Subject: Non-contact air suction cups for small robots

Hello,

We make gripping parts for pick-and-place robots and sell them through dealers. Many of our users handle glass, wafers and coated sheets, which ordinary suction cups mark. We would like a mid-priced family of round Bernoulli cups, which hold a workpiece by blowing air past it. They will be sold singly, in diameters of 25, 32, 40 and 100 mm. We expect to sell 1,000 a year of each small size and 2,000 of the large one.

On dry, oil-free air at 0.5 MPa, filtered to 40 µm, they should lift 4, 6.5, 13 and 46 N, for payloads of 0.25, 0.3, 0.4 and 1 kg. The payload must not slip when the robot accelerates sideways at 3 m/s². The large cup should draw up a 27 g glass wafer, 100 mm across and 1.5 mm thick, from 10 mm away, and never touch its middle 75 mm. Air use should stay below 150, 200, 250 and 400 L/min. The cups work indoors at 0 to 60 °C and must withstand 0.75 MPa.

Each cup bolts by its back to the user's bracket with four evenly spaced screws: M2.5 on a 20 mm circle, M3 on 26 mm, M3 on 34 mm and M4 on 92 mm. The user's air fitting screws into the centre of the back. It is M5 with a 5 mm stud on the three small cups, and G1/8 with an 8 mm stud on the large one. No cup may be taller than 22 mm. The large one may weigh 400 g, the others 70 g.

Dust gets into these things, so users must be able to open the air passages with a common hand tool. Our house colour is bright blue, and the finish must not flake onto the workpiece.

Regards

## Design

**What the air has to do**

The lift is the mean suction times the area of the dish. With the dish mouths chosen below (Ø85, 31, 24 and 17 mm), the Ø100 needs 46 N / 5,670 mm² = 8 kPa below atmosphere. The Ø40, Ø32 and Ø25 need 17, 14 and 18 kPa. The small cups therefore need the stronger suction, and the large one needs air that still moves fast far from the centre.

The other load case is the supply. At 0.75 MPa it tries to push out whatever closes the air passage.

**1. Slanted jets instead of an even sheet**

The obvious nozzle is a plain disc with a slit all round. At the Ø100's air use, that slit would be 6.3 mm² / (π × 24 mm) = 0.08 mm high. Small errors in the seat or the coating would change its flow, and so thin a sheet slows down long before the rim.

I use separate grooves, 1 mm wide, in the back of a round nozzle head. The floor of the dish closes them. They leave the head at 47 to 56° from the radius, so the air also whirls.

- **Ø100:** six grooves, 1.05 mm deep. A jet travels about 35 mm from head to dish mouth, or 33 times its depth. Twelve grooves of half the depth would double that ratio.
- **Ø40, Ø32 and Ø25:** twelve of 0.3 mm, twelve of 0.2 mm and nine of 0.2 mm. Here the path is at most about 25 depths, so close, flat jets can merge into one whirl.

The grooves are the narrowest place and set the air use. At 0.5 MPa, 1 mm² passes about 72 L/min, times 0.85 for the losses at its mouth. The areas of 6.3, 3.6, 2.4 and 1.8 mm² give 386, 220, 147 and 110 L/min at most.

**2. A nozzle that unscrews through the port**

Jets drilled into a one-piece body would be slanted 1 mm holes that are hard to clean. A separate nozzle lets the grooves be milled in the open and exposed again for cleaning.

The nozzle is a mushroom with a threaded stem: M14 × 0.75 on the Ø100, M10 × 0.5 on the Ø40 and Ø32, and M8 × 0.5 on the Ø25. Air runs down crossed slots in the stem, out through its neck into a ring chamber 1.5 mm high, and on into the grooves.

A screwdriver slot in the face would sit in the air film. The feed slots take the blade instead, through the port: 8 × 1.6 mm on the Ø100 and 4 × 0.8 mm on the others. The jets blow clockwise as seen from the back, so their recoil tightens the nozzle.

At 3 N·m, with friction of 0.25 and a combined thread and seat radius of 19 mm, the Ø100's head presses on its seat with about 630 N. The proof pressure on the Ø21 chamber pushes with 0.75 × 346 = 260 N. The slots leave 20 mm² of the neck, which carries 630 N at about 31 MPa. The head bends between neck and seat, at roughly 0.8 × 630 N / (2.4 mm)² = 88 MPa. Both are low for 6061-T6, which yields at about 275 MPa. The small nozzles press with at least 1.6 times the air's push, even with full pressure in their grooves.

No seal is needed at the stem, since air that leaks past its thread only reaches the ring chamber.

**3. Height from the fitting down**

On the Ø100, 8.5 mm is left free for the 8 mm stud, the stem takes 5.5 mm and the dish 3 mm, which makes 17 mm. On the Ø25 the same sum is 5.5 + 4.5 + 2 = 12 mm. The Ø32 and Ø40 are 15 and 19 mm high, more than their air path needs.

The mounting threads are blind and two diameters deep, so the screw holes do not break through the rim. Four screws and three pads are set 15° apart at their closest, the most that these two patterns allow.

**4. Three soft pads set the gap**

A bare rim would let the workpiece float sideways and spin. A full rubber ring would block the escaping air. Three pads at 120° always sit flat and leave most of the rim open.

They stand 0.6 mm proud. Under full lift I estimate that they give 0.1 mm, and that the 1.5 mm wafer bows 0.1 mm at the rim and 0.2 mm at the centre. That leaves 0.4 mm at the rim. The nozzle's face lies another 0.6 mm back and keeps 0.9 mm.

The flat rim is 6.5 mm wide on the Ø100, for Ø5 pads, and 3.5 to 4 mm on the small cups, for Ø3 pads. The pads are silicone of 70 Shore A, held by barbed stems, so they need no glue and can be replaced.

**5. Turned bar, dyed blue**

Die casting would need a die for each size at 1,000 to 2,000 a year, and the usual casting alloys take dye poorly. Bodies and nozzles are turned from 6061-T6 bar and anodised blue. The coat is about 12 µm thick and grows from the metal, so it does not flake like paint. The nozzle threads are cut with play for it.

**Making**

- **Bodies:** two chuckings on the lathe. Rim, cone, seat and nozzle thread are cut in one of them, so that the air gap is even. Mounting and pad holes follow on the mill.
- **Nozzles:** turned and threaded. Feed slots and jet grooves are both open towards the stem and are milled in one set-up. The nozzles are then tumbled to clear burrs.
- **Pads:** compression moulded, one shape for the Ø100 and one for the three small cups.
- **Bought parts:** none. The user adds fitting, tube, valve, filter and regulator. I advise 8 mm tube for the large cup and 6 mm for the others, under a metre long.

**Assembly and service**

1. Wash the body and nozzle, and blow them through.
2. Stand the nozzle on its head on a post, and lower the body over it, face down.
3. Through the port, turn the nozzle anticlockwise to 3 N·m (Ø100), 1.2 N·m (Ø40 and Ø32) or 0.5 N·m (Ø25).
4. Check that the head lies behind the rim.
5. Press in the three pads.
6. Test flow and lift at 0.5 MPa.

For cleaning, the user removes the fitting and turns the nozzle out with the same blade.

**Check against the brief**

- **Lift:** to be tested. My estimates are 4.4, 7.6 and 14 N for the small cups, against 4, 6.5 and 13 N. With jet grooves 0.9 mm deep, the Ø100 would come to about 40 N and miss its 46 N. At 1.05 mm, if lift grows with the air, it comes to 40 × 1.05 / 0.9 = 47 N, which leaves almost no reserve. Pull-off tests must confirm it before release. If they fall short, still deeper grooves can add little, since these already pass 6.3 × 72 × 0.85 = 386 of the 400 L/min allowed. The dish's cone or the height of the pads must then change.
- **Payload:** to be tested with the lift. The estimates are 4.8, 3.6, 2.6 and 1.8 times the weight, from the Ø100 down. The Ø25 has the least reserve.
- **Sideways at 3 m/s²:** to be tested. The Ø25 needs friction of 0.75 N / (4.4 − 2.45 N) = 0.38 at its pads; the others need less than 0.2.
- **Pick-up from 10 mm:** to be tested. I estimate 0.15 to 0.47 N, and the wafer weighs 0.26 N. At the low end it stays down, and the jets' slant must change.
- **Middle 75 mm untouched:** met for the 1.5 mm wafer, on the estimated bow, if it is centred within 6 mm and lies on all three pads. The pads touch only outside Ø87. Nothing guides the wafer on its way up, so the pick-up test must show the centring too. Thinner glass bows more and needs a lower supply pressure.
- **Air use:** met by calculation on the small cups, at 110, 147 and 220 L/min at most. Not shown on the Ø100: its 386 L/min rests on the assumed 0.85, and grooves 0.04 mm too deep would bring it to 400, and the Ø40 to its 250. Both must be measured, and the grooves' tolerance set to suit.
- **0.75 MPa:** met by calculation; each nozzle presses on its seat with at least 1.6 times the air's push.
- **0 to 60 °C:** met; silicone serves from about −50 to 200 °C, and body and nozzle expand alike.
- **Screws and fittings:** met, with at least 5.5 and 8.5 mm free for the 5 and 8 mm studs. On the Ø25 the fitting has only 3.9 mm of thread, just under five turns.
- **Height:** met; the tallest, the Ø40, is 19.6 mm over its pads.
- **Mass:** met. The Ø100 is about 121,500 mm³ of aluminium, or 328 g, plus a 4 g nozzle. The Ø40, heaviest of the rest, is about 60 g.
- **Cleaning and colour:** met. The 8 and 4 mm blades pass bores of 8.8 and 4.2 mm, and the coat is dyed blue. The narrowest jets, 0.2 mm, are five times the filter's 40 µm.
- **Middle price:** not costed; all four sizes must be quoted before release.
- **Marks:** to be tested. Silicone pads can leave a film on wafers and coated sheets; if these do, they need another rubber.

One weakness belongs to the principle: nothing holds the workpiece when the air fails, and a lost supply or a torn tube drops up to 1 kg. The instructions for all four sizes therefore call for a valve that keeps its state in an emergency stop, and for a guard that keeps people clear of a falling or flung workpiece.

design.py (build123d, millimetres) builds the pieces and their assembly, and ends with product, the parts list, where each made piece names the folder of its shop programs. Its other words: bodies: what moves as one, the first standing still; joins: how the copies of a body hold; joints: a tree, each at 0 in the pose drawn; holds_by: the pair that keeps a setting, or hand, or load; loose: taken away before the rest moves; stops: copies that meet at the end of a range; order: each copy with the way it comes from, and how far; show: about six seconds of the product at work; stands: false if it is held, hung or bolted down; mounted: what a wall, door or bench holds; prop: only held or worked on; part_of: the larger machine; yearly: how many are made in a year; spec: the ratings, loads, sizes and flows of such a product; tools: tool points with their payload.

FILE: design.py
"""Bernoulli non-contact suction cups, 100, 40, 32 and 25 mm across.

Air enters the port in the back, passes down slots in the nozzle's stem into a ring chamber, and leaves
behind the nozzle's head as slanted jets. They sweep along the cone and out over the rim, and draw the
air from the dish, so that the workpiece is pressed onto three soft pads.
A body's rim lies on z = 0, its back at z = h.
"""

from math import cos, radians, sin, tan
from types import SimpleNamespace as Sizes

from build123d import *


# Threads: major diameter, pitch, tap drill and thread angle
G1_8 = Sizes(name="G1/8", d=9.73, pitch=0.907, drill=8.8, angle=55)  # ISO 228
M5 = Sizes(name="M5", d=5, pitch=0.8, drill=4.2, angle=60)  # ISO 261, as are the next three
M4 = Sizes(name="M4", d=4, pitch=0.7, drill=3.3, angle=60)
M3 = Sizes(name="M3", d=3, pitch=0.5, drill=2.5, angle=60)
M2_5 = Sizes(name="M2.5", d=2.5, pitch=0.45, drill=2.05, angle=60)
M14_FINE = Sizes(name="M14x0.75", d=14, pitch=0.75, drill=13.25, angle=60)  # DIN 13, as are the next two
M10_FINE = Sizes(name="M10x0.5", d=10, pitch=0.5, drill=9.5, angle=60)
M8_FINE = Sizes(name="M8x0.5", d=8, pitch=0.5, drill=7.5, angle=60)

# Ports for the user's push-in fitting, to ISO 16030. Each has a thread of its own, at least 7.5 (G1/8) or 4.7 (M5) deep,
# and is free for 8.5 or 5.5, so that a stud of 8 (ISO 1179) or 5 seats on the back and never meets the nozzle.
LARGE_PORT = Sizes(thread=G1_8, mouth_d=10.7, step_d=0, step_h=0)
SMALL_PORT = Sizes(thread=M5, mouth_d=6, step_d=5.6, step_h=0.8)

# Nozzle stems. They lie wholly in the supply's room and need no seal. Their fine threads engage by four full turns, all that
# the port leaves room for in the 100 and the 25, and strip at 9, 4.5 and 3.5 kN. Tightened dry, the head springs like a disc and
# bears on the dish's floor with 600, 320 and 190 N, against 300, 200 and 80 N of air at the proof pressure.
# The jets' recoil turns the nozzle tighter, and the blade that fits it also takes it out for cleaning.
LARGE_STEM = Sizes(
    thread=M14_FINE, h=5.5, neck_d=9, tip_chamfer=0.5, newton_metres=3,
    room_h=1,  # from its tip to the port's shoulder
    slots=3, slot_w=2, slot_l=11, funnel_d=5,  # they feed the chamber, and take an 8 x 1.6 blade through the port
)
MEDIUM_STEM = Sizes(
    thread=M10_FINE, h=4.5, neck_d=6.4, tip_chamfer=0.4, newton_metres=1.2, room_h=0.8,
    slots=2, slot_w=1.5, slot_l=7.5, funnel_d=3,  # for a 4 x 0.8 blade
)
SMALL_STEM = Sizes(
    thread=M8_FINE, h=4.5, neck_d=4.8, tip_chamfer=0.4, newton_metres=0.5, room_h=0.8,
    slots=2, slot_w=1.5, slot_l=5.6, funnel_d=3,  # for a 4 x 0.8 blade
)

# Buffer pads of 70 Shore A. The head lies on the rim and sets the air gap, less 0.1 under full lift, and its friction keeps
# the workpiece from sliding and spinning. The hole grips the barbs, and has room under them for the trapped air.
LARGE_PAD = Sizes(
    d=5,
    head_h=0.6, stem_d=3.05, stem_h=4, barb_d=3.5, barb_h=1.5, hole_d=3, hole_h=6,
)
SMALL_PAD = Sizes(d=3, head_h=0.6, stem_d=1.65, stem_h=3, barb_d=2, barb_h=1.1, hole_d=1.6, hole_h=5)
PADS, PAD_ANGLE = 3, 30  # evenly spaced
PAD_EDGE_R, PAD_BARBS, PAD_BARB_LAND = 0.3, 2, 0.5

# Cups. The jets are the narrowest place, and pass 370, 185, 135 and 105 L/min at 0.5 MPa. The 100 has few, thick ones, which
# carry across its wide dish to the rim; the small cups have close, flat ones, which merge into a whirl.
CUP_100 = Sizes(
    d=100, rim_chamfer=1, port=LARGE_PORT, stem=LARGE_STEM, pad=LARGE_PAD, pad_circle=92,
    h=17,
    mount=M4, mount_circle=92, mount_mouth_d=6,
    dish_d=85, floor_d=26, head_d=24,
    dish_h=3, chamber_d=21, jets=6, jet_h=1.05,
    lift_newtons=46, payload_kg=1,
)
CUP_40 = Sizes(
    d=40, h=19, rim_chamfer=0.5, port=SMALL_PORT, stem=MEDIUM_STEM, pad=SMALL_PAD,
    mount=M3, mount_circle=34, mount_mouth_d=3.6,
    dish_d=31, floor_d=21, head_d=20, pad_circle=35,
    dish_h=3, chamber_d=17, jets=12, jet_h=0.3,
    lift_newtons=13, payload_kg=0.4,
)
CUP_32 = Sizes(
    d=32, h=15, rim_chamfer=0.5, port=SMALL_PORT, stem=MEDIUM_STEM, pad=SMALL_PAD,
    mount=M3, mount_circle=26, mount_mouth_d=3.6,
    dish_d=24, floor_d=17, head_d=16, pad_circle=27.5,
    dish_h=2.5, chamber_d=13, jets=12, jet_h=0.2,
    lift_newtons=6.5, payload_kg=0.3,
)
CUP_25 = Sizes(
    d=25, h=12, rim_chamfer=0.5, port=SMALL_PORT, stem=SMALL_STEM, pad=SMALL_PAD,
    mount=M2_5, mount_circle=20, mount_mouth_d=3,
    dish_d=17, floor_d=14, head_d=13, pad_circle=20.5,
    dish_h=2, chamber_d=10.5, jets=9, jet_h=0.2,
    lift_newtons=4, payload_kg=0.25,
)

# Common to all sizes
BACK_CHAMFER = 0.5
LIP = 0.5  # 45 degree ramp from the cone to the rim
HEAD_CHAMFER = 0.3
HEAD_RECESS = 0.6  # the nozzle's face lies this far behind the rim
LEAD_IN = 0.3
STEM_LEAD_IN = 0.1  # the mouth of the nozzle's thread is chamfered from its core to this far outside it
MOUNTS, MOUNT_ANGLE = 4, 45
MOUNT_DEPTH = 2  # full thread, in diameters
TAP_ROOM = 3  # drilled past the thread, in pitches
DRILL_POINT = 140
CHAMBER_H = 1.5  # the body's ring chamber, and the nozzle's neck within it
RELIEF, RELIEF_H = 0.2, 1.5  # groove at the end of the nozzle's thread in the body: depth beyond the thread, and width
THREAD_PLAY = 0.08  # off the flanks and crests of the nozzle's thread, once stem and body are anodised: 6H/6g to ISO 965
JET_W, JET_START = 1, 1  # a jet's groove touches the chamber's circle, and starts this far along from there

# The workpiece, no part of the product: a 100 mm glass wafer with the flat of SEMI M1. At the full 46 N it bows 0.1 at the rim
# and 0.2 at the head, at 19 MPa, and stays 0.4 and 0.9 off the metal. Thinner glass takes a lower supply:
# 0.2 MPa for 1 mm, and 0.04 MPa (3 N) for 0.5 mm, which then stays as far off.
WAFER_D, WAFER_H, WAFER_FLAT = 100, 1.5, 47.3
PICK_UP = 10

TILTED_X, TILTED_Y, TILT, TILTED_TURN = 45, -42, 41, 4
UPRIGHT_X, UPRIGHT_TURN = -26, -2
STACK_X, STACK_Y, STACK_TURN = -77, -21, -7


def point_h(d):
    """Length of a drill's point."""
    return d / 2 / tan(radians(DRILL_POINT / 2))


def mount_depths(cup):
    """Depth of a mounting hole's thread, and of its tap drill's full diameter."""
    thread_h = MOUNT_DEPTH * cup.mount.d
    return thread_h, thread_h + TAP_ROOM * cup.mount.pitch


def shoulder_z(cup):
    """Where the nozzle's bore ends and the port's thread begins."""
    return cup.dish_h + cup.stem.h + cup.stem.room_h


def head_h(cup):
    return cup.dish_h - HEAD_RECESS


def jet_arm(cup):
    """From the axis to a jet's centre line."""
    return (cup.chamber_d - JET_W) / 2


def circle_at(part, d, z):
    """The part's round edge of diameter d at height z."""
    circles = part.edges().filter_by(GeomType.CIRCLE)
    return [edge for edge in circles if abs(2 * edge.radius - d) < 1e-3 and abs(edge.arc_center.Z - z) < 1e-3]


def cup_body(cup):
    port, stem, mount, pad = cup.port, cup.stem, cup.mount, cup.pad
    thread_h, drill_h = mount_depths(cup)
    with BuildPart() as body:
        with BuildSketch():
            Circle(cup.d / 2)
        extrude(amount=cup.h)
        chamfer(circle_at(body, cup.d, cup.h), BACK_CHAMFER)
        chamfer(circle_at(body, cup.d, 0), cup.rim_chamfer)

        # Conical dish; the nozzle seats on its floor
        with BuildSketch(Plane.XZ):
            Polygon((0, 0), (cup.dish_d / 2, 0), (cup.dish_d / 2 - LIP, LIP), (cup.floor_d / 2, cup.dish_h), (0, cup.dish_h), align=None)
        revolve(axis=Axis.Z, mode=Mode.SUBTRACT)

        # Ring chamber, and the nozzle's thread with its relief
        with Locations(Pos(0, 0, cup.dish_h) * Rot(180, 0, 0)):
            CounterBoreHole(stem.thread.d / 2, cup.chamber_d / 2, CHAMBER_H, stem.h)
        chamfer(circle_at(body, stem.thread.d, cup.dish_h + CHAMBER_H), STEM_LEAD_IN)
        with BuildSketch(Plane.XY.offset(shoulder_z(cup))):
            Circle(stem.thread.d / 2 + RELIEF)
        extrude(amount=-RELIEF_H, mode=Mode.SUBTRACT)

        # Port, with a step in its mouth on the small cups, and blind mounting threads
        with Locations((0, 0, cup.h)):
            CounterSinkHole(port.thread.d / 2, port.mouth_d / 2, counter_sink_angle=90)
            if port.step_h:
                Hole(port.step_d / 2, port.step_h)
            with PolarLocations(cup.mount_circle / 2, MOUNTS, MOUNT_ANGLE):
                CounterSinkHole(mount.d / 2, cup.mount_mouth_d / 2, thread_h, counter_sink_angle=90)
                Hole(mount.drill / 2, drill_h)
                with Locations((0, 0, -drill_h)):
                    Cone(0, mount.drill / 2, point_h(mount.drill), align=(Align.CENTER, Align.CENTER, Align.MAX), mode=Mode.SUBTRACT)

        # Holes for the pads
        with PolarLocations(cup.pad_circle / 2, PADS, PAD_ANGLE):
            with Locations(Rot(180, 0, 0)):
                CounterSinkHole(pad.hole_d / 2, pad.hole_d / 2 + LEAD_IN, pad.hole_h, counter_sink_angle=90)
    return body.part


def cup_nozzle(cup):
    """Mushroom deflector: the back of its head seats on z = 0, its threaded stem points up into the body."""
    stem, thread, face_z = cup.stem, cup.stem.thread, -head_h(cup)
    with BuildPart() as nozzle:
        with BuildSketch(Plane.XZ):
            Polygon(
                (0, face_z), (cup.head_d / 2, face_z), (cup.head_d / 2, 0), (stem.neck_d / 2, 0), (stem.neck_d / 2, CHAMBER_H),
                (thread.d / 2, CHAMBER_H), (thread.d / 2, stem.h), (0, stem.h), align=None,
            )
        revolve(axis=Axis.Z)
        chamfer(circle_at(nozzle, cup.head_d, face_z), HEAD_CHAMFER)
        chamfer(circle_at(nozzle, thread.d, stem.h), stem.tip_chamfer)

        # Crossed feed slots, whose ends open through the neck, and a funnel that leads the driver in
        with BuildSketch():
            with PolarLocations(0, stem.slots, angular_range=180):
                SlotOverall(stem.slot_l, stem.slot_w)
        extrude(amount=stem.h, mode=Mode.SUBTRACT)
        with Locations((0, 0, stem.h)):
            Cone(0, stem.funnel_d / 2, stem.funnel_d / 2, align=(Align.CENTER, Align.CENTER, Align.MAX), mode=Mode.SUBTRACT)

        # Jet grooves, which the dish's floor closes; they blow clockwise as seen from the back
        with BuildSketch():
            with PolarLocations(0, cup.jets):
                with Locations((JET_START + cup.head_d / 4, jet_arm(cup))):
                    SlotCenterToCenter(cup.head_d / 2, JET_W)
        extrude(amount=-cup.jet_h, mode=Mode.SUBTRACT)
    return nozzle.part


def buffer_pad(pad):
    """The back of its head lies on z = 0, its barbed stem points up."""
    with BuildPart() as buffer:
        with BuildSketch(Plane.XZ):
            Rectangle(pad.d / 2, pad.head_h, align=(Align.MIN, Align.MAX))
            Rectangle(pad.stem_d / 2, pad.stem_h, align=(Align.MIN, Align.MIN))
            with Locations(*((0, pad.stem_h - (k + 1) * pad.barb_h) for k in range(PAD_BARBS))):
                Polygon((0, 0), (pad.barb_d / 2, 0), (pad.barb_d / 2, PAD_BARB_LAND), (pad.stem_d / 2, pad.barb_h), (0, pad.barb_h), align=None)
        revolve(axis=Axis.Z)
        chamfer(circle_at(buffer, pad.stem_d, pad.stem_h), LEAD_IN)
        fillet(circle_at(buffer, pad.d, -pad.head_h), PAD_EDGE_R)
    return buffer.part


def make_body_100():
    return cup_body(CUP_100)


def make_body_40():
    return cup_body(CUP_40)


def make_body_32():
    return cup_body(CUP_32)


def make_body_25():
    return cup_body(CUP_25)


def make_nozzle_100():
    return cup_nozzle(CUP_100)


def make_nozzle_40():
    return cup_nozzle(CUP_40)


def make_nozzle_32():
    return cup_nozzle(CUP_32)


def make_nozzle_25():
    return cup_nozzle(CUP_25)


def make_pad():
    return buffer_pad(LARGE_PAD)


def make_small_pad():
    return buffer_pad(SMALL_PAD)


def make_wafer():
    with BuildPart() as wafer:
        with BuildSketch():
            Circle(WAFER_D / 2)
            with Locations((0, -WAFER_FLAT)):
                Rectangle(WAFER_D, WAFER_D, align=(Align.CENTER, Align.MAX), mode=Mode.SUBTRACT)
        extrude(amount=-WAFER_H)
    return wafer.part


def nozzle_seat(cup):
    return Pos(0, 0, cup.dish_h)


def pad_seats(cup):
    return PolarLocations(cup.pad_circle / 2, PADS, PAD_ANGLE).local_locations


tilted_z = WAFER_FLAT * sin(radians(TILT)) + (LARGE_PAD.head_h + WAFER_H) * cos(radians(TILT))
tilted_face = Pos(TILTED_X, TILTED_Y, tilted_z) * Rot(TILT, 0, 0)
tilted = tilted_face * Rot(0, 0, TILTED_TURN)
upright = Pos(UPRIGHT_X, 0, CUP_100.d / 2) * Rot(-90, 0, UPRIGHT_TURN)
bottom = Pos(STACK_X, STACK_Y, SMALL_PAD.head_h) * Rot(0, 0, STACK_TURN)
middle = bottom * Pos(0, 0, CUP_40.h + SMALL_PAD.head_h)
top = middle * Pos(0, 0, CUP_32.h + SMALL_PAD.head_h)
stack = ((bottom, CUP_40), (middle, CUP_32), (top, CUP_25))
on_pads = tilted_face * Pos(0, 0, -LARGE_PAD.head_h)

if __name__ == "__main__":
    body_100, nozzle_100, pad, small_pad = make_body_100(), make_nozzle_100(), make_pad(), make_small_pad()
    assembly = Compound(children=[
        tilted * body_100,  # Body 100-1
        tilted * nozzle_seat(CUP_100) * nozzle_100,  # Nozzle 100-1
        upright * body_100,  # Body 100-2
        upright * nozzle_seat(CUP_100) * nozzle_100,  # Nozzle 100-2
        *[place * seat * pad for place in (tilted, upright) for seat in pad_seats(CUP_100)],  # Pad
        bottom * make_body_40(),  # Body 40-1
        bottom * nozzle_seat(CUP_40) * make_nozzle_40(),  # Nozzle 40-1
        middle * make_body_32(),  # Body 32-1
        middle * nozzle_seat(CUP_32) * make_nozzle_32(),  # Nozzle 32-1
        top * make_body_25(),  # Body 25-1
        top * nozzle_seat(CUP_25) * make_nozzle_25(),  # Nozzle 25-1
        *[place * seat * small_pad for place, cup in stack for seat in pad_seats(cup)],  # Small pad
        on_pads * make_wafer(),  # Wafer-1
    ])

ALLOY, PAD_RUBBER = "aluminium 6061-T6", "silicone"
BLUE = "#1ea5e0 anodised aluminium"
WORKING_BAR, PROOF_BAR = 5, 7.5
CUPS = (CUP_100, CUP_40, CUP_32, CUP_25)
UNITS = [
    Sizes(cup=CUP_100, place=upright, body="Body 100-2", nozzle="Nozzle 100-2", pads=["Pad-4", "Pad-5", "Pad-6"]),
    Sizes(cup=CUP_100, place=tilted, body="Body 100-1", nozzle="Nozzle 100-1", pads=["Pad-1", "Pad-2", "Pad-3"]),
    Sizes(cup=CUP_40, place=bottom, body="Body 40-1", nozzle="Nozzle 40-1", pads=["Small pad-1", "Small pad-2", "Small pad-3"]),
    Sizes(cup=CUP_32, place=middle, body="Body 32-1", nozzle="Nozzle 32-1", pads=["Small pad-4", "Small pad-5", "Small pad-6"]),
    Sizes(cup=CUP_25, place=top, body="Body 25-1", nozzle="Nozzle 25-1", pads=["Small pad-7", "Small pad-8", "Small pad-9"]),
]
STACKED = UNITS[2:]


def spot(place, x, y, z):
    return list((place * Pos(x, y, z)).position)


def facing(place):
    """The way that a cup's face looks."""
    return list(-Plane(place).z_dir)


def on_axis(thread, male, z0, z1):
    return {"male": male, "d": thread.d, "pitch": thread.pitch, "from": [0, 0, z0], "to": [0, 0, z1]}


def body_threads(cup):
    return [on_axis(cup.port.thread, False, cup.h - cup.port.step_h, shoulder_z(cup)),
            on_axis(cup.stem.thread, False, cup.dish_h + CHAMBER_H, shoulder_z(cup) - RELIEF_H)]


def build_steps(unit):
    """A cup is built aside. The nozzle stands on its head on a post; one arm lowers the body over it, and the other comes
    down through the port with a straight blade and draws the nozzle up, anticlockwise. The pads are then pressed in from the face."""
    face = facing(unit.place)
    steps = [{"put": [unit.nozzle]}, {"put": [unit.body], "from": [-way for way in face], "travel": 20}, {"put": unit.pads, "from": face, "travel": 20}]
    return [{"group": f"cup of {unit.body}", "steps": steps}, {"put": [f"@cup of {unit.body}"], "from": [0, 0, 1], "travel": 110}]


def air_way(unit):
    """From the port to the dish beside the nozzle's head; the jets are the narrowest place, by their height or their width.
    Of the width, a tenth is left as play."""
    cup = unit.cup
    return {"of": "air", "bar": WORKING_BAR, "bore": min(cup.jet_h, 0.9 * JET_W), "in": spot(unit.place, 0, 0, cup.h - 2),
            "out": spot(unit.place, (cup.head_d + cup.floor_d) / 4, 0, cup.dish_h - 1)}


product = {
    "name": "Bernoulli non-contact suction cups, 25 to 100 mm",
    "yearly": 1000,  # of each small size, and twice that of the large; they are sold singly, not as a set
    "part_of": "pick-and-place robot",
    "pieces": {
        **{f"Body {cup.d}": {"folder": f"body_{cup.d}", "material": ALLOY, "finish": BLUE, "threads": body_threads(cup)} for cup in CUPS},
        **{f"Nozzle {cup.d}": {"folder": f"nozzle_{cup.d}", "material": ALLOY, "finish": BLUE,
                               "threads": [on_axis(cup.stem.thread, True, cup.stem.h, CHAMBER_H)]} for cup in CUPS},
        "Pad": {"folder": "pad", "material": PAD_RUBBER, "finish": "black rubber"},
        "Small pad": {"folder": "small_pad", "material": PAD_RUBBER, "finish": "black rubber"},
        "Wafer": {"bought": f"glass wafer {WAFER_D} x {WAFER_H}", "material": "glass", "finish": "clear", "grams": 27, "prop": True},
    },
    "bodies": {"cups": [], "workpiece": ["Wafer-1"]},
    "joins": [
        *([pad, unit.body, "press"] for unit in UNITS for pad in unit.pads),
        *([pad, lower.body, "rests"] for lower, upper in zip(STACKED, STACKED[1:]) for pad in upper.pads),
    ],
    # A cup has no axis and no drive of its own: only the workpiece moves, and the air moves it.
    # Suction alone holds it, with no guide, so that off the pads it is also free to slide, spin and fall
    "joints": [{"name": "lift", "type": "slide", "on": "cups", "moves": "workpiece", "at": list(on_pads.position),
                "axis": facing(tilted), "range": [0, PICK_UP], "loose": True, "holds_by": "load"}],
    "stops": [{"joint": "lift", "at": 0, "between": ["Wafer-1", "Pad-1"]}],
    "tools": [{"on": unit.body, "at": list(unit.place.position), "payload_kg": unit.cup.payload_kg} for unit in UNITS],
    "order": [*(step for unit in UNITS for step in build_steps(unit)), {"put": ["Wafer-1"], "from": [1, 0, 0], "travel": WAFER_D}],
    "show": [
        {"move": {"lift": PICK_UP}, "seconds": 2},
        {"move": {"lift": 0}, "seconds": 1},
    ] * 2,
    "stands": False,  # in use, each cup is bolted by its back to the user's robot
    "mounted": ["Body 100-1", "Body 100-2", "Body 40-1"],
    "spec": {
        "grams": 750,
        "mates": [[unit.body, face] for unit in UNITS for face in (unit.cup.port.thread.name, f"PCD {unit.cup.mount_circle}")],
        "flows": [air_way(unit) for unit in UNITS],
        "loads": [
            *({"in": unit.nozzle, "bar": PROOF_BAR} for unit in UNITS),
            *({"on": unit.body, "newtons": unit.cup.lift_newtons, "way": facing(unit.place)} for unit in UNITS),
        ],
    },
}
